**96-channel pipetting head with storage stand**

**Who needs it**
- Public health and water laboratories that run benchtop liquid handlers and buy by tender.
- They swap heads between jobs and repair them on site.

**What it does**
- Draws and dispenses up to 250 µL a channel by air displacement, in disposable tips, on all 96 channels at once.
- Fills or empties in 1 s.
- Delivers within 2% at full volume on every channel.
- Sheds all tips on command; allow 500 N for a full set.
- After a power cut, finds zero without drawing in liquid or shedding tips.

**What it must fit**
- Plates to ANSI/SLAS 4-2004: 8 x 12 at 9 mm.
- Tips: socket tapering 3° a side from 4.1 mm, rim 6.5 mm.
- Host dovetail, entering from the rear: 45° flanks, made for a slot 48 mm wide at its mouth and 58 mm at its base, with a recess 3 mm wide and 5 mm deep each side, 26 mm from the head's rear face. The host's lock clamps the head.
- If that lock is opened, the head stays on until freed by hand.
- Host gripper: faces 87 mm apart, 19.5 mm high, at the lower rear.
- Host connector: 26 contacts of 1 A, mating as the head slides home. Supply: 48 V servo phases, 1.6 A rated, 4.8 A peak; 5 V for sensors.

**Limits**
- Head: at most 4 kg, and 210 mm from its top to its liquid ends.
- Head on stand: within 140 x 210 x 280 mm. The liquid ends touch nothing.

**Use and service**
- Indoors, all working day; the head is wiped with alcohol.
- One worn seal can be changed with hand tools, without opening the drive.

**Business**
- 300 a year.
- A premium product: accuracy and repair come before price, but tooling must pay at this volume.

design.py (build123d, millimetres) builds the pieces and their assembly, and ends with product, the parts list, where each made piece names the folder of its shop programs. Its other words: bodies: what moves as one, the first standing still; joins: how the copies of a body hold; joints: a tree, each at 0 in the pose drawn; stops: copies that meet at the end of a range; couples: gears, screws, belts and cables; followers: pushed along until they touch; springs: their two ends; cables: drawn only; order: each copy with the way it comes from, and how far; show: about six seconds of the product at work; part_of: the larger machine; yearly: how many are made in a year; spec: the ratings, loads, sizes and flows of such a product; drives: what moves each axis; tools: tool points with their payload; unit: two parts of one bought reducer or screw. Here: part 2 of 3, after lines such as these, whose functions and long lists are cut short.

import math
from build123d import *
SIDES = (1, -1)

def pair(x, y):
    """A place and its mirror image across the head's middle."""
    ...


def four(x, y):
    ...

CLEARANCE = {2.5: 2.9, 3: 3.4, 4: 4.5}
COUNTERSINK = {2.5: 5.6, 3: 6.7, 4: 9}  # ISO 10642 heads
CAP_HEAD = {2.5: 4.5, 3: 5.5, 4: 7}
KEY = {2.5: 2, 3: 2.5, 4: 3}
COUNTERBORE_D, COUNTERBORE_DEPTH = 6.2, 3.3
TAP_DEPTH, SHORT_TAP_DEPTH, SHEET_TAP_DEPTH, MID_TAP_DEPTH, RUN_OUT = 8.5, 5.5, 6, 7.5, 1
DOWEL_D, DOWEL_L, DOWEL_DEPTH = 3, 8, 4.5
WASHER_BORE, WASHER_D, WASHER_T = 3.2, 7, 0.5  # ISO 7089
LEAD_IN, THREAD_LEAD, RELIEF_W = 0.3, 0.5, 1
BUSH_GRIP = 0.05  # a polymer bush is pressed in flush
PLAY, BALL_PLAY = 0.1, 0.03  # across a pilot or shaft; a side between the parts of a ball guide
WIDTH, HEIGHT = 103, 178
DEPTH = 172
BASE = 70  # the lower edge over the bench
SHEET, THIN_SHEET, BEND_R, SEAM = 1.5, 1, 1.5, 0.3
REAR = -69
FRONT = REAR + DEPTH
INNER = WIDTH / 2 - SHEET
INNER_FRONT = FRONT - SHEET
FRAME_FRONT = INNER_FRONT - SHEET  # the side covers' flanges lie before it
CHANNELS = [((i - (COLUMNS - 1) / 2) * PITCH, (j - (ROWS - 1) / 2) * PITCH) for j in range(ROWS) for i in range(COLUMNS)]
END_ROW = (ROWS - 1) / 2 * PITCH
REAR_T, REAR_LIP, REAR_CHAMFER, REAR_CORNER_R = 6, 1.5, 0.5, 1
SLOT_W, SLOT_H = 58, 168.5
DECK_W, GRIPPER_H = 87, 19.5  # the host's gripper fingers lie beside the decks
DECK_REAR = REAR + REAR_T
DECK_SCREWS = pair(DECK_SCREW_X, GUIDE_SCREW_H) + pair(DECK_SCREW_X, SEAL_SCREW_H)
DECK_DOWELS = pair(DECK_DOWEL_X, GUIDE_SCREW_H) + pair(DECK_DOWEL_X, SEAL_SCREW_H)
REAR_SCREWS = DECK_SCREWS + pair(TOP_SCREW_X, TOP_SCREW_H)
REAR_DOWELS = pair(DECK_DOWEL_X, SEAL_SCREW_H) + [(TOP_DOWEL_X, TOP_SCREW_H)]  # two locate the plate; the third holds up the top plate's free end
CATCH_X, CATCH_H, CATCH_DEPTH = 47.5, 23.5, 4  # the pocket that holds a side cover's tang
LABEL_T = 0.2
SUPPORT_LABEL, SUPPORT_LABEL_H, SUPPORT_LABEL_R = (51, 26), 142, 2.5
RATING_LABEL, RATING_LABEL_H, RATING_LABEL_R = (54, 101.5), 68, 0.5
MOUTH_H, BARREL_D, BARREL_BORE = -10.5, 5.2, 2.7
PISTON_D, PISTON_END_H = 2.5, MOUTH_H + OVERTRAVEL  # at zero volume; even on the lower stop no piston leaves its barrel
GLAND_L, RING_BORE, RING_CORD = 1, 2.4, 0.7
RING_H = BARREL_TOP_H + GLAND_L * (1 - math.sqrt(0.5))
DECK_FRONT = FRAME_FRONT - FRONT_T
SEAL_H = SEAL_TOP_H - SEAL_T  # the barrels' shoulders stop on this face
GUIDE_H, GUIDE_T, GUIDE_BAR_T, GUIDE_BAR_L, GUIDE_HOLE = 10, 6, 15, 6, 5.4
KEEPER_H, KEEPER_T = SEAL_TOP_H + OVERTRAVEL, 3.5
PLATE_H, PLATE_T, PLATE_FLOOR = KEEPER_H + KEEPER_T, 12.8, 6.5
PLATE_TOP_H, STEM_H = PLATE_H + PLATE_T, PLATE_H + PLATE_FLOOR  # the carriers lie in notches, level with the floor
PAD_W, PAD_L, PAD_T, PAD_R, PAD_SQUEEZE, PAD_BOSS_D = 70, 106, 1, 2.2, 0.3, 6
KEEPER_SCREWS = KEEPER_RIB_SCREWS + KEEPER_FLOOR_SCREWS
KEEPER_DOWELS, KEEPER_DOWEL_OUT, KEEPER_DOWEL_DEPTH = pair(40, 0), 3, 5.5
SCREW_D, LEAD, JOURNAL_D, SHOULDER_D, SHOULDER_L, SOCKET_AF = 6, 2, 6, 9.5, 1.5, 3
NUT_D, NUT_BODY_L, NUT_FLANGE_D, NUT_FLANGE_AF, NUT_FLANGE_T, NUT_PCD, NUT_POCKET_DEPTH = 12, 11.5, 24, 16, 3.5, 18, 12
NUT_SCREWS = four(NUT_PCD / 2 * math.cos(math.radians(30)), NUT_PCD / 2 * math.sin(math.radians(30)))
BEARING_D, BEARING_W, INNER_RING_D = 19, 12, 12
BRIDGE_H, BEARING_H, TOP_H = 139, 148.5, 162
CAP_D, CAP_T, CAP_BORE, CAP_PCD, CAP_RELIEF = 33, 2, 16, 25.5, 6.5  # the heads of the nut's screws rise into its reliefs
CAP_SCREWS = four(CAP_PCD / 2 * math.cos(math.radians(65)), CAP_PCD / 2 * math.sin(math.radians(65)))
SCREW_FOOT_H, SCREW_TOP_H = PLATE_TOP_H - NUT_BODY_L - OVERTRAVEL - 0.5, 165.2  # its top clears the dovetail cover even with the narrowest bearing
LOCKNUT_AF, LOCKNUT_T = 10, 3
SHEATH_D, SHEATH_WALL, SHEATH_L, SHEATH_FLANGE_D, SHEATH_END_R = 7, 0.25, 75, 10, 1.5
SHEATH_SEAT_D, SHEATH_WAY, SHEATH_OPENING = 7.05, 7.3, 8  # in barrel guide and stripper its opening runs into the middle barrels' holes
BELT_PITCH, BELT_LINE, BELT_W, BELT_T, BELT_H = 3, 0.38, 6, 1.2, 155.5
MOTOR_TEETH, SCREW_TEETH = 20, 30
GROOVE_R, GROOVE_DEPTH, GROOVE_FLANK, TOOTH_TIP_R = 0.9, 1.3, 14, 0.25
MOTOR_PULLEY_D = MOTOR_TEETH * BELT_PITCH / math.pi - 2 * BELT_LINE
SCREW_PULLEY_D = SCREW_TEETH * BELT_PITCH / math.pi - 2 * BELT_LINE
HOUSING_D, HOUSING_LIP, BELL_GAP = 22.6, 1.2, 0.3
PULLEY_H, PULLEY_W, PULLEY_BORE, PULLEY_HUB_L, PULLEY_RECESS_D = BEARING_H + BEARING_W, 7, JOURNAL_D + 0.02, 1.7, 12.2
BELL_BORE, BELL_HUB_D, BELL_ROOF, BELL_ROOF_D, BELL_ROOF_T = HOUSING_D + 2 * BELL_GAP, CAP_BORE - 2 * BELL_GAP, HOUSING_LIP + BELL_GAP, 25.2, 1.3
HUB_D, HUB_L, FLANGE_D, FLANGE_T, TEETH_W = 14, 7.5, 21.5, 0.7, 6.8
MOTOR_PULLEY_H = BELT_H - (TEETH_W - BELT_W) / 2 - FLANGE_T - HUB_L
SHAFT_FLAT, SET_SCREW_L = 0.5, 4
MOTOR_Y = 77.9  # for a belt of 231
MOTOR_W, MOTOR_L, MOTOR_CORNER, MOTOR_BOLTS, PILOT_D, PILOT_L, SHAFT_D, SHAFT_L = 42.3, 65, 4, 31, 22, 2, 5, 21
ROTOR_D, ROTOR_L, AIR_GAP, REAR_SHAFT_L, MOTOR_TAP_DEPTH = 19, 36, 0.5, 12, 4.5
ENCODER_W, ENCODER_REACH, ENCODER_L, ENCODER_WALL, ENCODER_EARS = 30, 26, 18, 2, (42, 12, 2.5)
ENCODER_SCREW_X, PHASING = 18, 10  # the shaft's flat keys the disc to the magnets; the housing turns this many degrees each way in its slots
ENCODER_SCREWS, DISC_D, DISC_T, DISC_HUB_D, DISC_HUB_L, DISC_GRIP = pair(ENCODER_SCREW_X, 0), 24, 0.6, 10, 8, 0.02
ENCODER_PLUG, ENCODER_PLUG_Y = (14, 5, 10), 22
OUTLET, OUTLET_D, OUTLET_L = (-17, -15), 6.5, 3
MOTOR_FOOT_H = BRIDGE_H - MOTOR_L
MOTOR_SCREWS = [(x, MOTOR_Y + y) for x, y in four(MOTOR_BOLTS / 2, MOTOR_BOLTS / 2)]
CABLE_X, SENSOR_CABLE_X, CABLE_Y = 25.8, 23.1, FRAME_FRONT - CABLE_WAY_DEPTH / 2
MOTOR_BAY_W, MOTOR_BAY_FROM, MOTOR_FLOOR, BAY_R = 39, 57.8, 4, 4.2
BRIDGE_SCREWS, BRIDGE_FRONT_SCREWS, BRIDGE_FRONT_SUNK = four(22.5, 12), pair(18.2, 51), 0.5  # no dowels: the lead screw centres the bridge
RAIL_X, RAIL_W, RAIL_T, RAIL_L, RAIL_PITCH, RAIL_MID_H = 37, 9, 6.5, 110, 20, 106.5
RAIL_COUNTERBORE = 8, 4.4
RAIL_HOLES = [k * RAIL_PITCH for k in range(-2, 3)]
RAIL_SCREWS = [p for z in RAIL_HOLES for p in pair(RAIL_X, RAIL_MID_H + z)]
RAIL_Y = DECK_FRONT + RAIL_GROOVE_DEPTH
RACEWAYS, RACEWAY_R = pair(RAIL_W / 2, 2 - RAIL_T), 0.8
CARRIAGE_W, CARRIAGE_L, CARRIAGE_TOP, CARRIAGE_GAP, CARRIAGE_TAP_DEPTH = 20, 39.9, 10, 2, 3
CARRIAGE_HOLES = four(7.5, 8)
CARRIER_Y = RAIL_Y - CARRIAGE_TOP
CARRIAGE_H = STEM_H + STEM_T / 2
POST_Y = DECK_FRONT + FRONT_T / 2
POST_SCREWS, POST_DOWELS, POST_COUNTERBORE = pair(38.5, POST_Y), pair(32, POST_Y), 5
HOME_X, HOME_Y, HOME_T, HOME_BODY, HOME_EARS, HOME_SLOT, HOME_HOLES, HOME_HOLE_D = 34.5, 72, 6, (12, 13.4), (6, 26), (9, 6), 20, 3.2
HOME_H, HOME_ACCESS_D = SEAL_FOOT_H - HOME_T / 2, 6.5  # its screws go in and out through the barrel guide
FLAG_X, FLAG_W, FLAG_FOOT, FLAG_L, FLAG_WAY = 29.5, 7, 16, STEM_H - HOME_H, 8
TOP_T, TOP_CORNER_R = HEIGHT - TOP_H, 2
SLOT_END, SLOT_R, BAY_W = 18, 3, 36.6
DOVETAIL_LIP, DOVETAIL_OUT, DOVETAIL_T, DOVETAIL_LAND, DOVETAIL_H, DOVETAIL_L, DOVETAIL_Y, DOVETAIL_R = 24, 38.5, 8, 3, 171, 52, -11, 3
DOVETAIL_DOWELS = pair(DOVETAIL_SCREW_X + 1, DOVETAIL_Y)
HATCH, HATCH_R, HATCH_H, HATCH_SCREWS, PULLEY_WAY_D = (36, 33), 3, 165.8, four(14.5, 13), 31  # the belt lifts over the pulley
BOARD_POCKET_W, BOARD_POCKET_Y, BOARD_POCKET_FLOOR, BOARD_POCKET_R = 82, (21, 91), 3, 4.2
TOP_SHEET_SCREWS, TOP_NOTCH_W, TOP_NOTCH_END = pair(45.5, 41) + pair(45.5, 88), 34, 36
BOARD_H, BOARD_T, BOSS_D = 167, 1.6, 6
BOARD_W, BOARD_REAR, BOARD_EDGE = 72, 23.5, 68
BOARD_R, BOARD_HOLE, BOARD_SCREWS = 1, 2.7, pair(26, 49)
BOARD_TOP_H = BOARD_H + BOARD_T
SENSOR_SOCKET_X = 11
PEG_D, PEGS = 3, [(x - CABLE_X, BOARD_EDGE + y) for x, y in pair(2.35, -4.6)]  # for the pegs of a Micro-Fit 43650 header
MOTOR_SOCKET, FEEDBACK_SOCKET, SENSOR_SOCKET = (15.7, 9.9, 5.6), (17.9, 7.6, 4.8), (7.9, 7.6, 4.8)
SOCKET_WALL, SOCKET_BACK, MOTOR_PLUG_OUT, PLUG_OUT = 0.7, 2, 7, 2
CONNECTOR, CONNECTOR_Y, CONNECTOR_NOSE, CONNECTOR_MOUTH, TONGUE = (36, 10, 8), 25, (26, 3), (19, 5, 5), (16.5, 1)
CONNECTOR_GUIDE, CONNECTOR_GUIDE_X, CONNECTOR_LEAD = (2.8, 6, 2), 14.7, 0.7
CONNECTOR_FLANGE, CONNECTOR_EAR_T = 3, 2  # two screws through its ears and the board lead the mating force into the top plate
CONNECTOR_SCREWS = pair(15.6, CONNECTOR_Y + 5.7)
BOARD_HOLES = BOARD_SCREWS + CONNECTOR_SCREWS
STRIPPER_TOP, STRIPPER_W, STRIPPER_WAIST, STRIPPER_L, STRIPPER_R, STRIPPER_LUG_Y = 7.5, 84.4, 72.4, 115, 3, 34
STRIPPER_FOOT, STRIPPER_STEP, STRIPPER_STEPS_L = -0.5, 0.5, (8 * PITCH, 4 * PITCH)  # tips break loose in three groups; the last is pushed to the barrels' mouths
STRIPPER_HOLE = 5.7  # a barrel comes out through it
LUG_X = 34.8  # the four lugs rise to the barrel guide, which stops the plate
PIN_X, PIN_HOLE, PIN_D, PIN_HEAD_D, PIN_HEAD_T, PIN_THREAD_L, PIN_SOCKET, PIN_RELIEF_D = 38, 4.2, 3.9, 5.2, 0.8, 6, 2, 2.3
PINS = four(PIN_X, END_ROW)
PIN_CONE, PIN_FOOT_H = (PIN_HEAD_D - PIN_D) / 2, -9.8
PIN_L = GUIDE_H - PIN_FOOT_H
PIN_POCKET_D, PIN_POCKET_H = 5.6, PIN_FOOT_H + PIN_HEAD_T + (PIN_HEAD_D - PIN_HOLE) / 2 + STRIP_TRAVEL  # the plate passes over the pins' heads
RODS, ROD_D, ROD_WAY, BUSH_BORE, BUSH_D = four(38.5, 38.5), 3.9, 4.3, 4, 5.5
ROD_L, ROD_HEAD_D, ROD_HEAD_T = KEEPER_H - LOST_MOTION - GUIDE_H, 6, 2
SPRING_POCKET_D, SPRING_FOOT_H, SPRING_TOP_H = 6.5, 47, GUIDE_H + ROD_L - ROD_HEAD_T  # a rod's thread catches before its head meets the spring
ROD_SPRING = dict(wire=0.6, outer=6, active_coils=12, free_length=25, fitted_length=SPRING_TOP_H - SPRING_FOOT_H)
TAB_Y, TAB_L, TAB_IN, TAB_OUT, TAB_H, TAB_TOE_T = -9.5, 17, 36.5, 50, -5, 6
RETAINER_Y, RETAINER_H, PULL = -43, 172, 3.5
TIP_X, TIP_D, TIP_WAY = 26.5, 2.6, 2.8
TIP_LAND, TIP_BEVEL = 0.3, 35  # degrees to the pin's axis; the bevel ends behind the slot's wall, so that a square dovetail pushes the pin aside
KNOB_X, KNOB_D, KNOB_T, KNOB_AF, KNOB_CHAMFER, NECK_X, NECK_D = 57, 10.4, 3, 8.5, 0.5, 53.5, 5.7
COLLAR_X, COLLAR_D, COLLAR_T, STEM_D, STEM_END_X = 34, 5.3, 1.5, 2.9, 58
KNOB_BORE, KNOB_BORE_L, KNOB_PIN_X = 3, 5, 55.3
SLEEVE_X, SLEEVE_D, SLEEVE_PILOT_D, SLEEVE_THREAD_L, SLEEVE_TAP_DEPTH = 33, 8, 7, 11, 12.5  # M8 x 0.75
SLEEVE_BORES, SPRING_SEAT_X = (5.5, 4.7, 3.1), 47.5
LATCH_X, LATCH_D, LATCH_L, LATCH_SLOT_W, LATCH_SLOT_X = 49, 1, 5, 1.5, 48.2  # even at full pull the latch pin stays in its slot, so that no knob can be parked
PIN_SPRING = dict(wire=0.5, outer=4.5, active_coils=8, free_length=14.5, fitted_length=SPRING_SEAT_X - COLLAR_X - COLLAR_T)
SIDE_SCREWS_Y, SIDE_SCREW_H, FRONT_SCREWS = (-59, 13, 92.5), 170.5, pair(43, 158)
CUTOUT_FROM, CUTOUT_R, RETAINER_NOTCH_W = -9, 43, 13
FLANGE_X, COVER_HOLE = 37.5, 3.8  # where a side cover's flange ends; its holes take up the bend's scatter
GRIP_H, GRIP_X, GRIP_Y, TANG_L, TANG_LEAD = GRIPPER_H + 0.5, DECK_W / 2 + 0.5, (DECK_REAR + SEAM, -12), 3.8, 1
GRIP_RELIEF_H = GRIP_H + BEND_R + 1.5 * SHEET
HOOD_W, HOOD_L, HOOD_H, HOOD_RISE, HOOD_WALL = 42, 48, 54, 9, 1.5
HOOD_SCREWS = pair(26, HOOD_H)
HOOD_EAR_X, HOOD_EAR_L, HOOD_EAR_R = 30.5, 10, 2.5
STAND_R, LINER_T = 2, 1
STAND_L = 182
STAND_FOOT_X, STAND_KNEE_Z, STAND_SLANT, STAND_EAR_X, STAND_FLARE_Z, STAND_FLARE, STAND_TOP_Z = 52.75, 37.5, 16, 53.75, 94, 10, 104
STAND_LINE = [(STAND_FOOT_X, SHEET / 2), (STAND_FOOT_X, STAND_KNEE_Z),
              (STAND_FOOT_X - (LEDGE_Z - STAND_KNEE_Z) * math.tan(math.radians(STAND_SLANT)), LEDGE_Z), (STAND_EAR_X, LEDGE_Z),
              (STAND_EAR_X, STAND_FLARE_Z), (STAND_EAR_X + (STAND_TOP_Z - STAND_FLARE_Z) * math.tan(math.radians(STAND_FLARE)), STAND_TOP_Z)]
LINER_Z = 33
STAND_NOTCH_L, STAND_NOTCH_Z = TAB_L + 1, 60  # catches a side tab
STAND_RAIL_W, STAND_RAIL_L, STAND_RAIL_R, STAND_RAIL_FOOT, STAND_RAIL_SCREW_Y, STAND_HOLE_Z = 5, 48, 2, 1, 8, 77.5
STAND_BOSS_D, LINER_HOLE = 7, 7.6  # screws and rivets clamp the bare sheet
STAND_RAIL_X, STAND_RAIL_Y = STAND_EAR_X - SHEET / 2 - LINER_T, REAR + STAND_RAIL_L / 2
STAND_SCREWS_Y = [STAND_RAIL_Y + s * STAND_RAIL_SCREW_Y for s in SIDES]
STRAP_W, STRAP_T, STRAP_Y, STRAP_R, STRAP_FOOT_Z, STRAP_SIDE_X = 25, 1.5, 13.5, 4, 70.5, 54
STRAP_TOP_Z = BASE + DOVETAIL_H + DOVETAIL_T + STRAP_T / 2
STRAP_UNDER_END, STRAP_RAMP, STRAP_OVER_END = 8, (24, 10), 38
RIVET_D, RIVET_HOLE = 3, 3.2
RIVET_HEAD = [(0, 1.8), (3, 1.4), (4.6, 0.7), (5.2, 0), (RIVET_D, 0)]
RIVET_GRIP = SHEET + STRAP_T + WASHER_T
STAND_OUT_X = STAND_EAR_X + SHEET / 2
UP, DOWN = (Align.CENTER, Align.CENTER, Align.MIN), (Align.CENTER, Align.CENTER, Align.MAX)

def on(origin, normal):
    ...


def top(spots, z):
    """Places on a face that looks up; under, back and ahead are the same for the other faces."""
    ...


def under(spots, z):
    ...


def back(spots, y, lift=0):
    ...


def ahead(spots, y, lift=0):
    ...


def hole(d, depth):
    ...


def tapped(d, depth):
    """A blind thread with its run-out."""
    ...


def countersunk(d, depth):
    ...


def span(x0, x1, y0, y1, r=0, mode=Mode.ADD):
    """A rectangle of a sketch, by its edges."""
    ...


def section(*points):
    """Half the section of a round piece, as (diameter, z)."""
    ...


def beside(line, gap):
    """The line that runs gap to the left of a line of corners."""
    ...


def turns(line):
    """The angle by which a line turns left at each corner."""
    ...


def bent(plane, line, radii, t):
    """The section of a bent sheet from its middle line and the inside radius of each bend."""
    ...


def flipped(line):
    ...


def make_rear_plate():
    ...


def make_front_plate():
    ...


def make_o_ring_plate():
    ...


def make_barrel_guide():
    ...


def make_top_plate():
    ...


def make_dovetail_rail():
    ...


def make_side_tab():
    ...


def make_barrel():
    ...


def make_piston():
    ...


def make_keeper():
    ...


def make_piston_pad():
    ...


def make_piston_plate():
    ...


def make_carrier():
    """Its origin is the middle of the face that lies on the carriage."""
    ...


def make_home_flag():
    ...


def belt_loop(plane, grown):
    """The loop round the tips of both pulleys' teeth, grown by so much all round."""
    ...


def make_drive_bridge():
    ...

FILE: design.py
def cap_outline():
    x, y = NUT_SCREWS[0]
    with BuildSketch() as outline:
        Circle(CAP_D / 2)
        Circle(CAP_BORE / 2, mode=Mode.SUBTRACT)
        with Locations(pair(x, 0)):
            SlotCenterToCenter(2 * y, CAP_RELIEF, rotation=90, mode=Mode.SUBTRACT)
    return outline.sketch


def make_bearing_cap():
    with BuildPart() as cap:
        extrude(cap_outline(), CAP_T)
        with Locations(under(CAP_SCREWS, 0)):
            countersunk(2.5, CAP_T)
    return cap.part


def teeth(plane, d, count):
    """HTD grooves: a round floor, flared flanks and rounded tips."""
    flank = math.radians(GROOVE_FLANK)
    root = -GROOVE_R * math.sin(flank), GROOVE_R * math.cos(flank)
    rim = root[0] + GROOVE_DEPTH * math.cos(flank), root[1] + GROOVE_DEPTH * math.sin(flank)
    with BuildSketch(plane) as wheel:
        Circle(d / 2)
        with PolarLocations(d / 2 - GROOVE_DEPTH + GROOVE_R, count):
            Circle(GROOVE_R, mode=Mode.SUBTRACT)
            Polygon((root[0], -root[1]), (rim[0], -rim[1]), rim, root, align=None, mode=Mode.SUBTRACT)
        fillet([v for v in wheel.vertices() if math.hypot(v.X, v.Y) > d / 2 - PLAY], TOOTH_TIP_R)
    return wheel.sketch


def d_bore(d, flat):
    """The section of a bore for a shaft whose flat lies that far from its axis."""
    with BuildSketch() as bore:
        Circle(d / 2)
        span(flat, d, -d, d, mode=Mode.SUBTRACT)
    return bore.sketch


def make_screw_pulley():
    """Its D-bore sits on the journal's flat; the locknut clamps its hub and the bearing's inner ring."""
    crown = BELL_ROOF + BELL_ROOF_T
    with BuildPart() as pulley:
        extrude(teeth(Plane.XY.offset(BELL_ROOF), SCREW_PULLEY_D, SCREW_TEETH), -PULLEY_W)
        Hole(BELL_BORE / 2)
        revolve(section((0, 0), (INNER_RING_D, 0), (INNER_RING_D, BELL_GAP), (BELL_HUB_D, BELL_GAP), (BELL_HUB_D, BELL_ROOF), (BELL_ROOF_D, BELL_ROOF), (BELL_ROOF_D, crown),
                        (PULLEY_RECESS_D, crown), (PULLEY_RECESS_D, PULLEY_HUB_L), (0, PULLEY_HUB_L)), Axis.Z)
        extrude(d_bore(PULLEY_BORE, PULLEY_BORE / 2 - SHAFT_FLAT), PULLEY_HUB_L, mode=Mode.SUBTRACT)
    return pulley.part


def make_motor_pulley():
    with BuildPart() as pulley:
        Cylinder(HUB_D / 2, HUB_L, align=UP)
        with Locations((0, 0, HUB_L), (0, 0, HUB_L + FLANGE_T + TEETH_W)):
            Cylinder(FLANGE_D / 2, FLANGE_T, align=UP)
        extrude(teeth(Plane.XY.offset(HUB_L + FLANGE_T), MOTOR_PULLEY_D, MOTOR_TEETH), TEETH_W)
        Hole(SHAFT_D / 2)
        with Locations(on((HUB_D / 2, 0, HUB_L / 2), (1, 0, 0))):
            hole(3, HUB_D / 2)
    return pulley.part


def make_belt():
    """Its back only, lying on the tips of the pulleys' teeth"""
    with BuildPart() as belt:
        extrude(belt_loop(Plane.XY, BELT_T), BELT_W)
        extrude(belt_loop(Plane.XY, 0), BELT_W, mode=Mode.SUBTRACT)
    return belt.part


def make_ball_screw():
    """Bought with its end machined; its origin is the shoulder under the bearing, and the nut steadies its foot. The ball track is left off"""
    foot, end = SCREW_FOOT_H - BEARING_H, SCREW_TOP_H - BEARING_H
    with BuildPart() as screw:
        revolve(section((0, foot), (SCREW_D - 2 * THREAD_LEAD, foot), (SCREW_D, foot + THREAD_LEAD), (SCREW_D, -SHOULDER_L), (SHOULDER_D, -SHOULDER_L),
                        (SHOULDER_D, 0), (JOURNAL_D, 0), (JOURNAL_D, end - LEAD_IN), (JOURNAL_D - 2 * LEAD_IN, end), (0, end)), Axis.Z)
        with Locations((JOURNAL_D / 2, 0, BEARING_W - SHAFT_FLAT)):
            Box(2 * SHAFT_FLAT, JOURNAL_D, end, align=UP, mode=Mode.SUBTRACT)
        with BuildSketch(Plane.XY.offset(end)):
            RegularPolygon(SOCKET_AF / 2, 6, major_radius=False)  # for a 3 mm hex key
        extrude(amount=-SOCKET_AF, mode=Mode.SUBTRACT)
    return screw.part


def make_ball_nut():
    with BuildPart() as nut:
        with BuildSketch():
            Circle(NUT_FLANGE_D / 2)
            Rectangle(NUT_FLANGE_D, NUT_FLANGE_AF, mode=Mode.INTERSECT)
            with Locations(NUT_SCREWS):
                Circle(CLEARANCE[3] / 2, mode=Mode.SUBTRACT)
        extrude(amount=NUT_FLANGE_T)
        Cylinder(NUT_D / 2 - 0.01, NUT_BODY_L, align=DOWN)
        Hole(SCREW_D / 2 + BALL_PLAY)
    return nut.part


def make_screw_sheath():
    """Deep-drawn, as sold for temperature probes; its origin lies under its flange."""
    with BuildPart() as sheath:
        Cylinder(SHEATH_D / 2, SHEATH_L, align=DOWN)
        fillet(sheath.edges().group_by(Axis.Z)[0], SHEATH_END_R)
        offset(amount=-SHEATH_WALL, openings=sheath.faces().sort_by(Axis.Z)[-1])
        add(make_ring(SHEATH_D - 2 * SHEATH_WALL, SHEATH_FLANGE_D, SHEATH_WALL))
    return sheath.part


def make_motor():
    with BuildPart() as motor:
        with BuildSketch() as frame:
            Rectangle(MOTOR_W, MOTOR_W)
            chamfer(frame.vertices(), MOTOR_CORNER)
        extrude(amount=-MOTOR_L)
        Cylinder(PILOT_D / 2, PILOT_L, align=UP)
        with Locations((*OUTLET, -MOTOR_L)):
            Cylinder(OUTLET_D / 2, OUTLET_L, align=DOWN)  # the lead's grommet
        Hole((SHAFT_D + PLAY) / 2)
        with Locations((0, 0, -MOTOR_L / 2)):
            Cylinder(ROTOR_D / 2 + AIR_GAP, ROTOR_L + 2 * AIR_GAP, mode=Mode.SUBTRACT)
        with Locations(top(four(MOTOR_BOLTS / 2, MOTOR_BOLTS / 2), 0)):
            hole(3, MOTOR_TAP_DEPTH)
        with Locations(under(ENCODER_SCREWS, -MOTOR_L)):
            hole(2.5, MOTOR_TAP_DEPTH)
    return motor.part


def make_motor_shaft():
    tail = -MOTOR_L - REAR_SHAFT_L
    with BuildPart() as shaft:
        revolve(section((0, tail), (SHAFT_D - 2 * LEAD_IN, tail), (SHAFT_D, tail + LEAD_IN), (SHAFT_D, SHAFT_L - LEAD_IN), (SHAFT_D - 2 * LEAD_IN, SHAFT_L), (0, SHAFT_L)), Axis.Z)
        with Locations((0, 0, -MOTOR_L / 2)):
            Cylinder(ROTOR_D / 2, ROTOR_L)
        with Locations((SHAFT_D / 2, 0, MOTOR_PULLEY_H - BRIDGE_H)):
            Box(2 * SHAFT_FLAT, SHAFT_D, SHAFT_L, align=UP, mode=Mode.SUBTRACT)
        with Locations((SHAFT_D / 2, 0, -MOTOR_L - ENCODER_WALL)):
            Box(2 * SHAFT_FLAT, SHAFT_D, REAR_SHAFT_L, align=DOWN, mode=Mode.SUBTRACT)
    return shaft.part


def make_encoder():
    """Housing, reading head and plug; it hangs under its origin."""
    with BuildPart() as encoder:
        with BuildSketch() as outline:
            span(-ENCODER_W / 2, ENCODER_W / 2, 0, ENCODER_REACH)
            chamfer(outline.vertices().group_by(Axis.Y)[-1], MOTOR_CORNER)
            Circle(ENCODER_W / 2)
        extrude(amount=-ENCODER_L)
        Box(*ENCODER_EARS, align=DOWN)
        with Locations((0, ENCODER_PLUG_Y, -ENCODER_L)):
            Box(*ENCODER_PLUG, align=DOWN)
        hole(SHAFT_D + PLAY, ENCODER_WALL)
        with Locations((0, 0, -ENCODER_WALL)):
            hole(ENCODER_W - 2 * ENCODER_WALL, ENCODER_L - 2 * ENCODER_WALL)
        with BuildSketch():
            for middle in (0, 180):
                SlotArc(Edge.make_circle(ENCODER_SCREW_X, start_angle=middle - PHASING, end_angle=middle + PHASING), CLEARANCE[2.5])
        extrude(amount=-ENCODER_EARS[2], mode=Mode.SUBTRACT)
    return encoder.part


def make_code_disc():
    with BuildPart() as disc:
        Cylinder(DISC_HUB_D / 2, DISC_HUB_L, align=DOWN)
        Cylinder(DISC_D / 2, DISC_T, align=DOWN)
        extrude(d_bore(SHAFT_D - DISC_GRIP, SHAFT_D / 2 - SHAFT_FLAT), -DISC_HUB_L, mode=Mode.SUBTRACT)
    return disc.part


def make_guide_rail():
    """Tapped from behind; its origin is the middle of its back."""
    with BuildPart() as rail:
        with BuildSketch():
            span(-RAIL_W / 2, RAIL_W / 2, -RAIL_T, 0)
            with Locations(RACEWAYS):
                Circle(RACEWAY_R, mode=Mode.SUBTRACT)
        extrude(amount=RAIL_L / 2, both=True)
        with Locations(ahead([(0, z) for z in RAIL_HOLES], 0)):
            hole(4, RAIL_T)
    return rail.part


def make_carriage():
    with BuildPart() as carriage:
        with BuildSketch():
            span(-CARRIAGE_W / 2, CARRIAGE_W / 2, -CARRIAGE_TOP, -CARRIAGE_GAP)
            span(-RAIL_W / 2 - BALL_PLAY, RAIL_W / 2 + BALL_PLAY, -RAIL_T - BALL_PLAY, 0, mode=Mode.SUBTRACT)
            with Locations(RACEWAYS):
                Circle(RACEWAY_R - BALL_PLAY)
        extrude(amount=CARRIAGE_L / 2, both=True)
        with Locations(back(CARRIAGE_HOLES, -CARRIAGE_TOP)):
            hole(3, CARRIAGE_TAP_DEPTH)
    return carriage.part


def make_ring(bore, d, length):
    """A bush or washer; also a coil spring, and a bearing ring without its balls"""
    with BuildPart() as ring:
        Cylinder(d / 2, length, align=UP)
        Hole(bore / 2)
    return ring.part


# ---------------------------------------------------------------- stripper

def make_stripper_plate():
    with BuildPart() as plate:
        with BuildSketch(Plane.XY.offset(GUIDE_H)) as outline:
            Rectangle(STRIPPER_W, STRIPPER_L)
            for s in SIDES:
                span(s * STRIPPER_WAIST / 2, s * STRIPPER_W, -STRIPPER_LUG_Y, STRIPPER_LUG_Y, mode=Mode.SUBTRACT)
            fillet([v for v in outline.vertices() if abs(v.Y) > END_ROW or abs(v.X) < PIN_X], STRIPPER_R)
        extrude(amount=STRIPPER_FOOT - len(STRIPPER_STEPS_L) * STRIPPER_STEP - GUIDE_H)
        # Steps underneath; on top only the lugs stay
        for k, length in enumerate(STRIPPER_STEPS_L):
            with BuildSketch(Plane.XY.offset(STRIPPER_FOOT - k * STRIPPER_STEP)):
                for s in SIDES:
                    span(-WIDTH, WIDTH, s * length / 2, s * STRIPPER_L)
            extrude(amount=-STRIPPER_TOP, mode=Mode.SUBTRACT)
        with BuildSketch(Plane.XY.offset(STRIPPER_TOP)):
            Rectangle(2 * LUG_X, DEPTH)
            Rectangle(WIDTH, 2 * STRIPPER_LUG_Y)
        extrude(amount=GUIDE_H, mode=Mode.SUBTRACT)
        with Locations(top(CHANNELS, 0)):
            Hole(STRIPPER_HOLE / 2)
        Hole(SHEATH_OPENING / 2)
        with Locations(top(PINS, PIN_POCKET_H)):
            Hole(PIN_HOLE / 2)
            hole(PIN_POCKET_D, GUIDE_H)
        with Locations(top(RODS, GUIDE_H)):
            tapped(3, MID_TAP_DEPTH)
    return plate.part


def make_push_rod():
    """Its origin is the shoulder that stands on the stripper."""
    neck = ROD_L - ROD_HEAD_T
    with BuildPart() as rod:
        revolve(section((0, -PIN_THREAD_L), (3 - 2 * LEAD_IN, -PIN_THREAD_L), (3, LEAD_IN - PIN_THREAD_L), (3, -RELIEF_W), (PIN_RELIEF_D, -RELIEF_W), (PIN_RELIEF_D, 0),
                        (ROD_D, 0), (ROD_D, neck), (ROD_HEAD_D, neck), (ROD_HEAD_D, ROD_L - LEAD_IN), (ROD_HEAD_D - 2 * LEAD_IN, ROD_L), (0, ROD_L)), Axis.Z)
        key_socket(PIN_SOCKET, ROD_L, PIN_SOCKET)
        with Locations((0, 0, ROD_L)):
            hole(PIN_SOCKET, PIN_SOCKET + RUN_OUT)
    return rod.part


def make_guide_pin():
    end = PIN_L + PIN_THREAD_L
    with BuildPart() as pin:
        revolve(section((0, 0), (PIN_HEAD_D, 0), (PIN_HEAD_D, PIN_HEAD_T), (PIN_D, PIN_HEAD_T + PIN_CONE), (PIN_D, PIN_L), (PIN_RELIEF_D, PIN_L),
                        (PIN_RELIEF_D, PIN_L + RELIEF_W), (3, PIN_L + RELIEF_W), (3, end - LEAD_IN), (3 - 2 * LEAD_IN, end), (0, end)), Axis.Z)
        with BuildSketch():
            RegularPolygon(PIN_SOCKET / 2, 6, major_radius=False)
        extrude(amount=PIN_SOCKET, mode=Mode.SUBTRACT)
        with Locations(under([(0, 0)], 0)):
            hole(PIN_SOCKET, PIN_SOCKET + RUN_OUT)
    return pin.part


# ---------------------------------------------------------------- retainers: z runs outward from the pin's tip

def make_retainer_pin():
    collar, end = COLLAR_X - TIP_X, STEM_END_X - TIP_X
    with BuildPart() as pin:
        revolve(section((0, 0), (TIP_D, 0), (TIP_D, collar), (COLLAR_D, collar), (COLLAR_D, collar + COLLAR_T), (STEM_D, collar + COLLAR_T),
                        (STEM_D, end - LEAD_IN), (STEM_D - 2 * LEAD_IN, end), (0, end)), Axis.Z)
        # The bevel looks to the head's rear; the side that holds stays straight
        edge = TIP_LAND - TIP_D / 2
        with BuildSketch(Plane.YZ):
            Polygon((edge, 0), (TIP_D, 0), (TIP_D, (TIP_D - edge) / math.tan(math.radians(TIP_BEVEL))), align=None)
        extrude(amount=TIP_D, both=True, mode=Mode.SUBTRACT)
        with Locations([on((0, 0, x - TIP_X), (1, 0, 0)) for x in (LATCH_X, KNOB_PIN_X)]):
            Hole(LATCH_D / 2)
    return pin.part


def make_retainer_knob():
    neck, end = KNOB_X - NECK_X, KNOB_X - NECK_X + KNOB_T
    with BuildPart() as knob:
        revolve(section((0, 0), (NECK_D, 0), (NECK_D, neck), (KNOB_D - 2 * KNOB_CHAMFER, neck), (KNOB_D, neck + KNOB_CHAMFER), (KNOB_D, end - KNOB_CHAMFER),
                        (KNOB_D - 2 * KNOB_CHAMFER, end), (0, end)), Axis.Z)
        Box(2 * KNOB_D, KNOB_AF, 4 * end, mode=Mode.INTERSECT)
        with Locations(under([(0, 0)], 0)):
            hole(KNOB_BORE, KNOB_BORE_L)
        with Locations(on((0, 0, KNOB_PIN_X - NECK_X), (1, 0, 0))):
            Hole(LATCH_D / 2)
    return knob.part


def make_retainer_sleeve():
    body, end = INNER - SLEEVE_X, NECK_X - SLEEVE_X
    pilot = body - SLEEVE_THREAD_L
    with BuildPart() as sleeve:
        revolve(section((0, 0), (SLEEVE_PILOT_D - 2 * LEAD_IN, 0), (SLEEVE_PILOT_D, LEAD_IN), (SLEEVE_PILOT_D, pilot), (SLEEVE_D, pilot + THREAD_LEAD), (SLEEVE_D, body - THREAD_LEAD),
                        (SLEEVE_PILOT_D, body), (NECK_D, body), (NECK_D, end), (0, end)), Axis.Z)
        # The collar's bore, whose floor ends the pull; the spring's bore; the stem's guide
        with Locations(under([(0, 0)], 0)):
            for d, to in zip(SLEEVE_BORES, (COLLAR_X + COLLAR_T + PULL, SPRING_SEAT_X, NECK_X)):
                hole(d, to - SLEEVE_X)
        # The latch pin's slot
        with Locations((0, 0, end)):
            Box(2 * SLEEVE_D, LATCH_SLOT_W, NECK_X - LATCH_SLOT_X, align=DOWN, mode=Mode.SUBTRACT)
    return sleeve.part


# ---------------------------------------------------------------- covers

COVER_X, COVER_Y = (WIDTH - SHEET) / 2, INNER_FRONT - SHEET / 2
COVER_LINE = [(COVER_X, REAR + REAR_LIP + SEAM), (COVER_X, COVER_Y), (FLANGE_X, COVER_Y)]
GRIP_LINE = [(COVER_X, GRIP_RELIEF_H), (COVER_X, GRIP_H + SHEET / 2), (GRIP_X, GRIP_H + SHEET / 2)]
TANG_X, TANG_END = CATCH_X - SEAM, GRIP_Y[0] - TANG_L
TANG_OUTLINE = [(GRIP_X, GRIP_Y[0]), (GRIP_X, TANG_END), (TANG_X - TANG_LEAD, TANG_END), (TANG_X, TANG_END + TANG_LEAD), (TANG_X, GRIP_Y[0])]


def make_right_cover():
    with BuildPart() as cover:
        extrude(bent(Plane.XY, COVER_LINE, [BEND_R], SHEET), HEIGHT, dir=(0, 0, 1))
        # The gripper's cut-out, the retainer's notch and three screws
        with BuildSketch(Plane.YZ):
            span(REAR, CUTOUT_FROM, -1, GRIPPER_H)
            span(REAR, GRIP_Y[1] + SHEET, 0, GRIP_RELIEF_H)
            with Locations((CUTOUT_FROM, GRIPPER_H - CUTOUT_R)):
                Circle(CUTOUT_R)
            with Locations((RETAINER_Y, HEIGHT)):
                SlotCenterToCenter(2 * (HEIGHT - RETAINER_H), RETAINER_NOTCH_W, rotation=90)
            with Locations([(y, SIDE_SCREW_H) for y in SIDE_SCREWS_Y]):
                Circle(COVER_HOLE / 2)
        extrude(amount=WIDTH, mode=Mode.SUBTRACT)
        with Locations(ahead(FRONT_SCREWS[:1], INNER_FRONT)):
            hole(COVER_HOLE, SHEET)
        # The flange over the cut-out, and its tang
        extrude(bent(Plane.XZ.offset(-GRIP_Y[0]), GRIP_LINE, [BEND_R], SHEET), GRIP_Y[1] - GRIP_Y[0], dir=(0, 1, 0))
        with BuildSketch(Plane.XY.offset(GRIP_H)):
            Polygon(*TANG_OUTLINE, align=None)
        extrude(amount=SHEET)
    return cover.part


def make_left_cover():
    with BuildPart() as cover:
        add(make_right_cover())
        mirror(about=Plane.YZ, mode=Mode.REPLACE)
    return cover.part


def make_front_cover():
    """It clamps the side covers' flanges and the hood's ears to the front plate. Front and sides are three sheets and not one deep U"""
    with BuildPart() as cover:
        with BuildSketch():
            span(-WIDTH / 2, WIDTH / 2, 0, HEIGHT, THIN_SHEET)
            with Locations((0, HOOD_H)):
                Rectangle(HOOD_W + 2 * SEAM, HOOD_L + 2 * SEAM, mode=Mode.SUBTRACT)
            with Locations(FRONT_SCREWS + HOOD_SCREWS):
                Circle(CLEARANCE[3] / 2, mode=Mode.SUBTRACT)
        extrude(amount=SHEET)
    return cover.part

def make_top_sheet():
    with BuildPart() as sheet:
        with BuildSketch():
            span(SEAM - INNER, INNER - SEAM, SLOT_END + SEAM, FRAME_FRONT - SEAM, TOP_CORNER_R)
            span(THIN_SHEET - FLANGE_X, FLANGE_X - THIN_SHEET, POST_Y, INNER_FRONT - SEAM, THIN_SHEET)
            span(-TOP_NOTCH_W / 2, TOP_NOTCH_W / 2, 0, TOP_NOTCH_END, THIN_SHEET, Mode.SUBTRACT)
            with Locations(TOP_SHEET_SCREWS):
                Circle(CLEARANCE[3] / 2, mode=Mode.SUBTRACT)
        extrude(amount=THIN_SHEET)
    return sheet.part


def make_dovetail_cover():
    with BuildPart() as cover:
        with BuildSketch():
            RectangleRounded(*HATCH, HATCH_R)
            with Locations(HATCH_SCREWS):
                Circle(CLEARANCE[3] / 2, mode=Mode.SUBTRACT)
        extrude(amount=THIN_SHEET)
    return cover.part


def make_hood():
    """Room for the encoder and its plug; its origin lies on the cover's inner face."""
    crown = (HOOD_W ** 2 / 4 + HOOD_RISE ** 2) / (2 * HOOD_RISE)
    with BuildPart() as hood:
        for wall, mode in ((0, Mode.ADD), (HOOD_WALL, Mode.SUBTRACT)):
            with BuildSketch():
                with Locations((0, SHEET + HOOD_RISE - crown)):
                    Circle(crown - wall)
                span(wall - HOOD_W / 2, HOOD_W / 2 - wall, 0, crown, mode=Mode.INTERSECT)
            extrude(amount=HOOD_L / 2 - wall, both=True, mode=mode)
        with BuildSketch(Plane.XZ) as ears:
            RectangleRounded(2 * HOOD_EAR_X, HOOD_EAR_L, HOOD_EAR_R)
            Rectangle(HOOD_W - 2 * HOOD_WALL, HOOD_L, mode=Mode.SUBTRACT)
            with Locations([(x, 0) for x, _ in HOOD_SCREWS]):
                Circle(CLEARANCE[3] / 2, mode=Mode.SUBTRACT)
        extrude(amount=SHEET)
    return hood.part


def label(size, r):
    with BuildPart() as film:
        with BuildSketch():
            RectangleRounded(*size, r)
        extrude(amount=LABEL_T)
    return film.part


def make_support_label():
    return label(SUPPORT_LABEL, SUPPORT_LABEL_R)


def make_rating_label():
    return label(RATING_LABEL, RATING_LABEL_R)


# ---------------------------------------------------------------- electrics

def make_interface_board():
    with BuildPart() as board:
        with BuildSketch():
            span(-BOARD_W / 2, BOARD_W / 2, BOARD_REAR, BOARD_EDGE, BOARD_R)
            with Locations(BOARD_HOLES):
                Circle(BOARD_HOLE / 2, mode=Mode.SUBTRACT)
            with Locations(PEGS):
                Circle(PEG_D / 2, mode=Mode.SUBTRACT)
        extrude(amount=BOARD_T)
    return board.part


def make_host_connector():
    """Its tails are left off"""
    w, length, high = CONNECTOR
    with BuildPart() as connector:
        with BuildSketch():
            span(-w / 2, w / 2, 0, CONNECTOR_FLANGE)
            span(-CONNECTOR_NOSE[0] / 2, CONNECTOR_NOSE[0] / 2, -CONNECTOR_NOSE[1], length)
        extrude(amount=high)
        with BuildSketch():
            span(-w / 2, w / 2, 0, length)
            with Locations([(x, y - CONNECTOR_Y) for x, y in CONNECTOR_SCREWS]):
                Circle(BOARD_HOLE / 2, mode=Mode.SUBTRACT)
        extrude(amount=CONNECTOR_EAR_T)
        # The mouth with its lead-in and tongue, and the guides' pockets
        face = Plane((0, -CONNECTOR_NOSE[1], high / 2), (1, 0, 0), (0, 1, 0))
        with BuildSketch(face):
            RectangleRounded(*CONNECTOR_MOUTH[:2], 1)
            Rectangle(*TONGUE, mode=Mode.SUBTRACT)
        extrude(amount=CONNECTOR_MOUTH[2], mode=Mode.SUBTRACT)
        with BuildSketch(face):
            RectangleRounded(*[size + 2 * CONNECTOR_LEAD for size in CONNECTOR_MOUTH[:2]], 1 + CONNECTOR_LEAD)
        extrude(amount=CONNECTOR_LEAD, taper=45, mode=Mode.SUBTRACT)
        with Locations([(x, 0, high / 2) for x, _ in pair(CONNECTOR_GUIDE_X, 0)]):
            Box(CONNECTOR_GUIDE[0], 2 * CONNECTOR_GUIDE[2], CONNECTOR_GUIDE[1], mode=Mode.SUBTRACT)
    return connector.part


def plug_section(size):
    """A plug's section in its socket, with the rib that keys it."""
    w, _, high = size
    with BuildSketch(Plane.XZ) as shape:
        span(SOCKET_WALL - w / 2, w / 2 - SOCKET_WALL, SOCKET_WALL, high - SOCKET_WALL)
        span(-1, 1, SOCKET_WALL, high)
    return shape.sketch


def make_socket(size):
    """A right-angle header whose mouth, at the origin, looks to +y."""
    with BuildPart() as socket:
        Box(*size, align=(Align.CENTER, Align.MAX, Align.MIN))
        extrude(plug_section(size), size[1] - SOCKET_BACK, dir=(0, -1, 0), mode=Mode.SUBTRACT)
    return socket.part


def make_plug(size, out=PLUG_OUT):
    with BuildPart() as plug:
        extrude(plug_section(size), size[1] - SOCKET_BACK, dir=(0, -1, 0))
        Box(size[0], out, size[2], align=(Align.CENTER, Align.MIN, Align.MIN))
    return plug.part


def make_home_switch():
    """A flat fork that opens to -x; its origin lies between its holes, level with the beam."""
    spine = HOME_EARS[0] / 2
    with BuildPart() as switch:
        with BuildSketch():
            Rectangle(*HOME_EARS)
            span(spine - HOME_BODY[0], spine, -HOME_BODY[1] / 2, HOME_BODY[1] / 2)
            span(spine - HOME_BODY[0], spine - HOME_BODY[0] + HOME_SLOT[0], -HOME_SLOT[1] / 2, HOME_SLOT[1] / 2, mode=Mode.SUBTRACT)
            with Locations([(0, s * HOME_HOLES / 2) for s in SIDES]):
                Circle(HOME_HOLE_D / 2, mode=Mode.SUBTRACT)
        extrude(amount=HOME_T / 2, both=True)
    return switch.part


# ---------------------------------------------------------------- stand

STAND_SECTION = flipped(STAND_LINE)[::-1] + STAND_LINE
LINER_LINE = beside([(STAND_FOOT_X, LINER_Z)] + STAND_LINE[1:], (SHEET + LINER_T) / 2)
LINER_RADII = [STAND_R - LINER_T if turn > 0 else STAND_R + SHEET for turn in turns(LINER_LINE)]
STRAP_SIDE = beside([(STAND_EAR_X, STRAP_FOOT_Z)] + STAND_LINE[-2:], -(SHEET + STRAP_T) / 2 - 0.05) + [(STRAP_SIDE_X, STRAP_TOP_Z)]
HOOK_LINE = STRAP_SIDE + [(-STRAP_UNDER_END, STRAP_TOP_Z)]
LOOP_LINE = flipped(STRAP_SIDE + [(STRAP_RAMP[0], STRAP_TOP_Z), (STRAP_RAMP[1], STRAP_TOP_Z + STRAP_T), (-STRAP_OVER_END, STRAP_TOP_Z + STRAP_T)])
ALONG_STAND = Plane.XZ.offset(-REAR)
NOTCH_FOOT = STAND_FOOT_X - (STAND_NOTCH_Z - STAND_KNEE_Z) * math.tan(math.radians(STAND_SLANT)), STAND_NOTCH_Z


def wall_openings(side, screw_hole, rivet_hole):
    """The notch for a side tab, and the holes for the rail's screws and the strap's rivet."""
    foot = beside([NOTCH_FOOT, STAND_LINE[2]], 2 * SHEET)[0], beside([NOTCH_FOOT, STAND_LINE[2]], -WIDTH / 8)[0]
    corners = [*foot, (WIDTH, foot[1][1]), (WIDTH, HEIGHT), (TAB_IN, HEIGHT)]
    with BuildSketch(Plane.XZ.offset(-TAB_Y)) as notch:
        with BuildLine():
            Polyline([(side * x, z) for x, z in corners], close=True)
        make_face()
    extrude(notch.sketch, STAND_NOTCH_L / 2, both=True, mode=Mode.SUBTRACT)
    for y, d in [(y, screw_hole) for y in STAND_SCREWS_Y] + [(STRAP_Y, rivet_hole)]:
        with Locations(on((side * STAND_EAR_X, y, STAND_HOLE_Z), (side, 0, 0))):
            Hole(d / 2, 2 * SHEET)


def make_stand():
    with BuildPart() as stand:
        extrude(bent(ALONG_STAND, STAND_SECTION, [STAND_R] * (len(STAND_SECTION) - 2), SHEET), STAND_L, dir=(0, 1, 0))
        for side in SIDES:
            wall_openings(side, CLEARANCE[3], RIVET_HOLE)
    return stand.part


def make_right_liner():
    with BuildPart() as liner:
        extrude(bent(ALONG_STAND, LINER_LINE, LINER_RADII, LINER_T), STAND_L, dir=(0, 1, 0))
        wall_openings(1, LINER_HOLE, LINER_HOLE)
    return liner.part


def make_left_liner():
    with BuildPart() as liner:
        add(make_right_liner())
        mirror(about=Plane.YZ, mode=Mode.REPLACE)
    return liner.part


def make_stand_rail():
    """It stands in for the host's gripper finger; its origin is the middle of its outer lower edge."""
    with BuildPart() as rail:
        with BuildSketch(Plane.XZ) as outline:
            span(-STAND_RAIL_W, 0, 0, GRIPPER_H)
            chamfer(outline.vertices().group_by(Axis.X)[-1].sort_by(Axis.Y)[0], STAND_RAIL_FOOT)
            fillet(outline.vertices().group_by(Axis.X)[-1].sort_by(Axis.Y)[-1], STAND_RAIL_R)
        extrude(amount=STAND_RAIL_L / 2, both=True)
        with Locations([on((LINER_T, s * STAND_RAIL_SCREW_Y, STAND_HOLE_Z - BASE), (1, 0, 0)) for s in SIDES]):
            Cylinder(STAND_BOSS_D / 2, LINER_T, align=DOWN)
            hole(3, STAND_RAIL_W + LINER_T)
    return rail.part


def strap(line):
    with BuildPart() as tape:
        extrude(bent(Plane.XZ, line, [STRAP_R] * (len(line) - 2), STRAP_T), STRAP_W / 2, both=True)
        with Locations(on((line[0][0], 0, STAND_HOLE_Z), (1, 0, 0))):
            Hole(RIVET_HOLE / 2, STRAP_T)
    return tape.part


def make_hook_strap():
    return strap(HOOK_LINE)


def make_loop_strap():
    return strap(LOOP_LINE)


# ---------------------------------------------------------------- standard parts

def key_socket(af, z, depth):
    with BuildSketch(Plane.XY.offset(z)) as socket:
        RegularPolygon(af / 2, 6, major_radius=False)
    extrude(socket.sketch, -depth, mode=Mode.SUBTRACT)


def shank(d, length):
    return [(0, -length), (d * 0.77, -length), (d, d * 0.12 - length)]


def make_cap_screw(d, length):
    with BuildPart() as screw:
        revolve(section(*shank(d, length), (d, 0), (CAP_HEAD[d], 0), (CAP_HEAD[d], d * 0.9), (CAP_HEAD[d] * 0.9, d), (0, d)), Axis.Z)
        key_socket(KEY[d], d, d * 0.55)
    return screw.part


def make_button_screw(length):
    with BuildPart() as screw:
        with BuildSketch(Plane.XZ):
            with BuildLine():
                Polyline([(d / 2, z) for d, z in [(2.6, 1.65), (0, 1.65), *shank(3, length), (3, 0), (5.7, 0), (5.7, 0.25)]])
                RadiusArc((1.3, 1.65), (2.85, 0.25), 3)
            make_face()
        revolve(axis=Axis.Z)
        key_socket(2, 1.65, 1)
    return screw.part


def make_flat_screw(d, length):
    with BuildPart() as screw:
        revolve(section(*shank(d, length), (d, (d - COUNTERSINK[d]) / 2), (COUNTERSINK[d], 0), (0, 0)), Axis.Z)
        key_socket(round(d * 1.3) / 2, 0, d * 0.4)
    return screw.part


def make_set_screw(length):
    with BuildPart() as screw:
        revolve(section(*shank(3, length), (3, 0), (0, 0)), Axis.Z)
        key_socket(1.5, 0, 1.5)
    return screw.part


def make_dowel(d, length):
    with BuildPart() as dowel:
        Cylinder(d / 2, length, align=UP)
        chamfer(dowel.edges().filter_by(GeomType.CIRCLE), d / 10)
    return dowel.part


def make_locknut():
    with BuildPart() as nut:
        with BuildSketch():
            RegularPolygon(LOCKNUT_AF / 2, 6, major_radius=False)
            Circle(JOURNAL_D / 2, mode=Mode.SUBTRACT)
        extrude(amount=LOCKNUT_T)
    return nut.part


def make_o_ring():
    with BuildPart() as ring:
        Torus((RING_BORE + RING_CORD) / 2, RING_CORD / 2)
    return ring.part


def make_rivet():
    with BuildPart() as rivet:
        revolve(section(*RIVET_HEAD, *[(d, -RIVET_GRIP - z) for d, z in reversed(RIVET_HEAD)]), Axis.Z)
    return rivet.part


def spring(sizes):
    return make_ring(sizes["outer"] - 2 * sizes["wire"], sizes["outer"], sizes["fitted_length"])


def make_rod_spring():
    return spring(ROD_SPRING)


def make_retainer_spring():
    return spring(PIN_SPRING)


# ---------------------------------------------------------------- assembly

def at(x, y, h):
    return Location((x, y, BASE + h))


def both(x, y, h):
    """A piece on the right, and the same piece turned round on the left."""
    return [at(x, y, h), at(-x, y, h) * Rot(0, 0, 180)]


def retainers(x):
    return [Location(Plane((s * x, RETAINER_Y, BASE + RETAINER_H), (0, 0, 1), (s, 0, 0))) for s in SIDES]


def sideways(x, ys, z):
    return [on((s * x, y, z), (s, 0, 0)) for s in SIDES for y in ys]


if __name__ == "__main__":
    barrel, piston, o_ring, dowel = make_barrel(), make_piston(), make_o_ring(), make_dowel(DOWEL_D, DOWEL_L)
    cap_8, cap_10, cap_12, cap_14, cap_16 = (make_cap_screw(3, length) for length in (8, 10, 12, 14, 16))
    button_4, button_6, button_8, button_10 = (make_button_screw(length) for length in (4, 6, 8, 10))
    small_cap_6, small_cap_8, small_cap_12, large_cap_8 = make_cap_screw(2.5, 6), make_cap_screw(2.5, 8), make_cap_screw(2.5, 12), make_cap_screw(4, 8)
    small_flat_6, flat_10, large_flat_16 = make_flat_screw(2.5, 6), make_flat_screw(3, 10), make_flat_screw(4, 16)
    dovetail_rail, side_tab, stand_rail = make_dovetail_rail(), make_side_tab(), make_stand_rail()
    guide_rail, carriage, carrier = make_guide_rail(), make_carriage(), make_carrier()
    push_rod, rod_spring, guide_pin = make_push_rod(), make_rod_spring(), make_guide_pin()
    retainer_pin, retainer_knob, retainer_sleeve, retainer_spring = make_retainer_pin(), make_retainer_knob(), make_retainer_sleeve(), make_retainer_spring()
    rod_bush, spring_pin = make_ring(BUSH_BORE, BUSH_D + BUSH_GRIP, GUIDE_T), make_dowel(LATCH_D, LATCH_L)
    rivet, washer = make_rivet(), make_ring(WASHER_BORE, WASHER_D, WASHER_T)
    motor_socket, feedback_socket = at(-CABLE_X, BOARD_EDGE, BOARD_TOP_H), at(CABLE_X, BOARD_EDGE, BOARD_TOP_H)
    sensor_socket = at(SENSOR_SOCKET_X, BOARD_EDGE, BOARD_TOP_H)
    half = DOWEL_L / 2
    assembly = Compound(children=[
        at(0, REAR, 0) * make_rear_plate(),  # Rear plate-1
        at(0, DECK_FRONT, 0) * make_front_plate(),  # Front plate-1
        at(0, 0, TOP_H) * make_top_plate(),  # Top plate-1
        at(0, 0, SEAL_H) * make_o_ring_plate(),  # O-ring plate-1
        at(0, 0, GUIDE_H) * make_barrel_guide(),  # Barrel guide-1
        *[p * dovetail_rail for p in both(0, DOVETAIL_Y, DOVETAIL_H)],  # Dovetail rail
        *[p * side_tab for p in both(0, TAB_Y, TAB_H)],  # Side tab
        *[p * barrel for p in top(CHANNELS, BASE + MOUTH_H)],  # Barrel
        *[p * o_ring for p in top(CHANNELS, BASE + RING_H)],  # O-ring
        *[p * piston for p in top(CHANNELS, BASE + PISTON_END_H)],  # Piston
        at(0, 0, KEEPER_H) * make_keeper(),  # Keeper-1
        at(0, 0, PLATE_H - PAD_T) * make_piston_pad(),  # Piston pad-1
        at(0, 0, PLATE_H) * make_piston_plate(),  # Piston plate-1
        *[at(s * RAIL_X, RAIL_Y, RAIL_MID_H) * guide_rail for s in SIDES],  # Guide rail
        *[at(s * RAIL_X, RAIL_Y, CARRIAGE_H) * carriage for s in SIDES],  # Carriage
        *[at(s * RAIL_X, CARRIER_Y, CARRIAGE_H) * carrier for s in SIDES],  # Carrier
        at(FLAG_X, HOME_Y, STEM_H) * Rot(0, 180, 0) * make_home_flag(),  # Home flag-1
        at(0, 0, BRIDGE_H) * make_drive_bridge(),  # Drive bridge-1
        at(0, 0, BEARING_H - CAP_T) * make_bearing_cap(),  # Bearing cap-1
        at(0, 0, BEARING_H) * make_ring(INNER_RING_D + 2 * PLAY, BEARING_D, BEARING_W),  # Bearing outer ring-1
        at(0, 0, BEARING_H) * make_ring(JOURNAL_D, INNER_RING_D, BEARING_W),  # Bearing inner ring-1
        at(0, 0, BEARING_H) * make_ball_screw(),  # Ball screw-1
        at(0, 0, PLATE_TOP_H) * make_ball_nut(),  # Ball nut-1
        at(0, 0, PLATE_TOP_H - NUT_POCKET_DEPTH) * make_screw_sheath(),  # Screw sheath-1
        at(0, 0, PULLEY_H) * make_screw_pulley(),  # Screw pulley-1
        at(0, 0, PULLEY_H + PULLEY_HUB_L) * make_locknut(),  # Locknut-1
        at(0, 0, BELT_H) * make_belt(),  # Belt-1
        at(0, MOTOR_Y, BRIDGE_H) * make_motor(),  # Motor-1
        at(0, MOTOR_Y, BRIDGE_H) * make_motor_shaft(),  # Motor shaft-1
        at(0, MOTOR_Y, MOTOR_FOOT_H) * make_encoder(),  # Encoder-1
        at(0, MOTOR_Y, MOTOR_FOOT_H - ENCODER_WALL - AIR_GAP) * make_code_disc(),  # Code disc-1
        at(0, MOTOR_Y, MOTOR_PULLEY_H) * make_motor_pulley(),  # Motor pulley-1
        on((SHAFT_D / 2 - SHAFT_FLAT + SET_SCREW_L, MOTOR_Y, BASE + MOTOR_PULLEY_H + HUB_L / 2), (1, 0, 0)) * make_set_screw(SET_SCREW_L),  # Motor pulley set screw-1
        at(0, 0, 0) * make_stripper_plate(),  # Stripper plate-1
        *[p * push_rod for p in top(RODS, BASE + GUIDE_H)],  # Push rod
        *[p * rod_bush for p in top(RODS, BASE + GUIDE_H)],  # Rod bush
        *[p * rod_spring for p in top(RODS, BASE + SPRING_FOOT_H)],  # Rod spring
        *[p * guide_pin for p in top(PINS, BASE + PIN_FOOT_H)],  # Guide pin
        *[p * retainer_sleeve for p in retainers(SLEEVE_X)],  # Retainer sleeve
        *[p * Rot(0, 0, turn) * retainer_pin for p, turn in zip(retainers(TIP_X), (0, 180))],  # Retainer pin
        *[p * retainer_knob for p in retainers(NECK_X)],  # Retainer knob
        *[p * retainer_spring for p in retainers(COLLAR_X + COLLAR_T)],  # Retainer spring
        *[p * spring_pin for p in top(pair(LATCH_X, RETAINER_Y), BASE + RETAINER_H - LATCH_L / 2)],  # Latch pin
        *[p * spring_pin for p in top(pair(KNOB_PIN_X, RETAINER_Y), BASE + RETAINER_H - LATCH_L / 2)],  # Knob pin
        at(0, 0, BOARD_H) * make_interface_board(),  # Interface board-1
        at(0, CONNECTOR_Y, BOARD_TOP_H) * make_host_connector(),  # Host connector-1
        motor_socket * make_socket(MOTOR_SOCKET),  # Motor socket-1
        motor_socket * make_plug(MOTOR_SOCKET, MOTOR_PLUG_OUT),  # Motor plug-1
        feedback_socket * make_socket(FEEDBACK_SOCKET),  # Feedback socket-1
        feedback_socket * make_plug(FEEDBACK_SOCKET),  # Feedback plug-1
        sensor_socket * make_socket(SENSOR_SOCKET),  # Sensor socket-1
        sensor_socket * make_plug(SENSOR_SOCKET),  # Sensor plug-1
        at(HOME_X, HOME_Y, HOME_H) * make_home_switch(),  # Home switch-1
        at(0, 0, 0) * make_right_cover(),  # Right cover-1
        at(0, 0, 0) * make_left_cover(),  # Left cover-1
        at(0, FRONT, 0) * Rot(90, 0, 0) * make_front_cover(),  # Front cover-1
        at(0, INNER_FRONT, HOOD_H) * make_hood(),  # Hood-1
        at(0, 0, HEIGHT - THIN_SHEET) * make_top_sheet(),  # Top sheet-1
        at(0, 0, HATCH_H) * make_dovetail_cover(),  # Dovetail cover-1
        at(0, REAR, SUPPORT_LABEL_H) * Rot(90, 0, 0) * make_support_label(),  # Support label-1
        at(0, REAR, RATING_LABEL_H) * Rot(90, 0, 0) * make_rating_label(),  # Rating label-1
        make_stand(),  # Stand-1
        make_right_liner(),  # Right liner-1
        make_left_liner(),  # Left liner-1
        *[p * stand_rail for p in both(STAND_RAIL_X, STAND_RAIL_Y, 0)],  # Stand rail
        Location((0, STRAP_Y, 0)) * make_hook_strap(),  # Hook strap-1
        Location((0, STRAP_Y, 0)) * make_loop_strap(),  # Loop strap-1
        *[p * washer for p in sideways(STAND_OUT_X + STRAP_T, [STRAP_Y], STAND_HOLE_Z)],  # Strap washer
        *[p * rivet for p in sideways(STAND_OUT_X + STRAP_T + WASHER_T, [STRAP_Y], STAND_HOLE_Z)],  # Strap rivet
        *[p * dowel for p in back(REAR_DOWELS, DECK_REAR + half, BASE)],  # Rear dowel
        *[p * dowel for p in ahead(DECK_DOWELS, DECK_FRONT - half, BASE)],  # Front dowel
        *[p * dowel for p in top(POST_DOWELS, BASE + TOP_H - half)],  # Top dowel
        *[p * dowel for p in top(DOVETAIL_DOWELS, BASE + DOVETAIL_H - half)],  # Dovetail dowel
        *[p * dowel for p in top(KEEPER_DOWELS, BASE + PLATE_H - KEEPER_DOWEL_OUT)],  # Keeper dowel
        *[p * cap_10 for p in back(REAR_SCREWS, REAR + COUNTERBORE_DEPTH, BASE)],  # Rear screw
        *[p * cap_12 for p in ahead(DECK_SCREWS, FRAME_FRONT - COUNTERBORE_DEPTH, BASE)],  # Deck screw
        *[p * large_cap_8 for p in ahead(RAIL_SCREWS, FRAME_FRONT - RAIL_COUNTERBORE[1], BASE)],  # Rail screw
        *[p * cap_16 for p in top(POST_SCREWS, BASE + HEIGHT - THIN_SHEET - POST_COUNTERBORE)],  # Post screw
        *[p * cap_10 for p in top(BRIDGE_SCREWS, BASE + SLOT_H - COUNTERBORE_DEPTH)],  # Bridge screw
        *[p * button_10 for p in top(BRIDGE_FRONT_SCREWS, BASE + TOP_H + BOARD_POCKET_FLOOR - BRIDGE_FRONT_SUNK)],  # Bridge front screw
        *[p * cap_8 for p in top(MOTOR_SCREWS, BASE + BRIDGE_H + MOTOR_FLOOR)],  # Motor screw
        *[p * small_cap_6 for p in under([(x, MOTOR_Y + y) for x, y in ENCODER_SCREWS], BASE + MOTOR_FOOT_H - ENCODER_EARS[2])],  # Encoder screw
        *[p * small_flat_6 for p in under(CAP_SCREWS, BASE + BEARING_H - CAP_T)],  # Bearing cap screw
        *[p * button_10 for p in top(NUT_SCREWS, BASE + PLATE_TOP_H + NUT_FLANGE_T)],  # Nut screw
        *[p * flat_10 for p in under(KEEPER_SCREWS, BASE + KEEPER_H)],  # Keeper screw
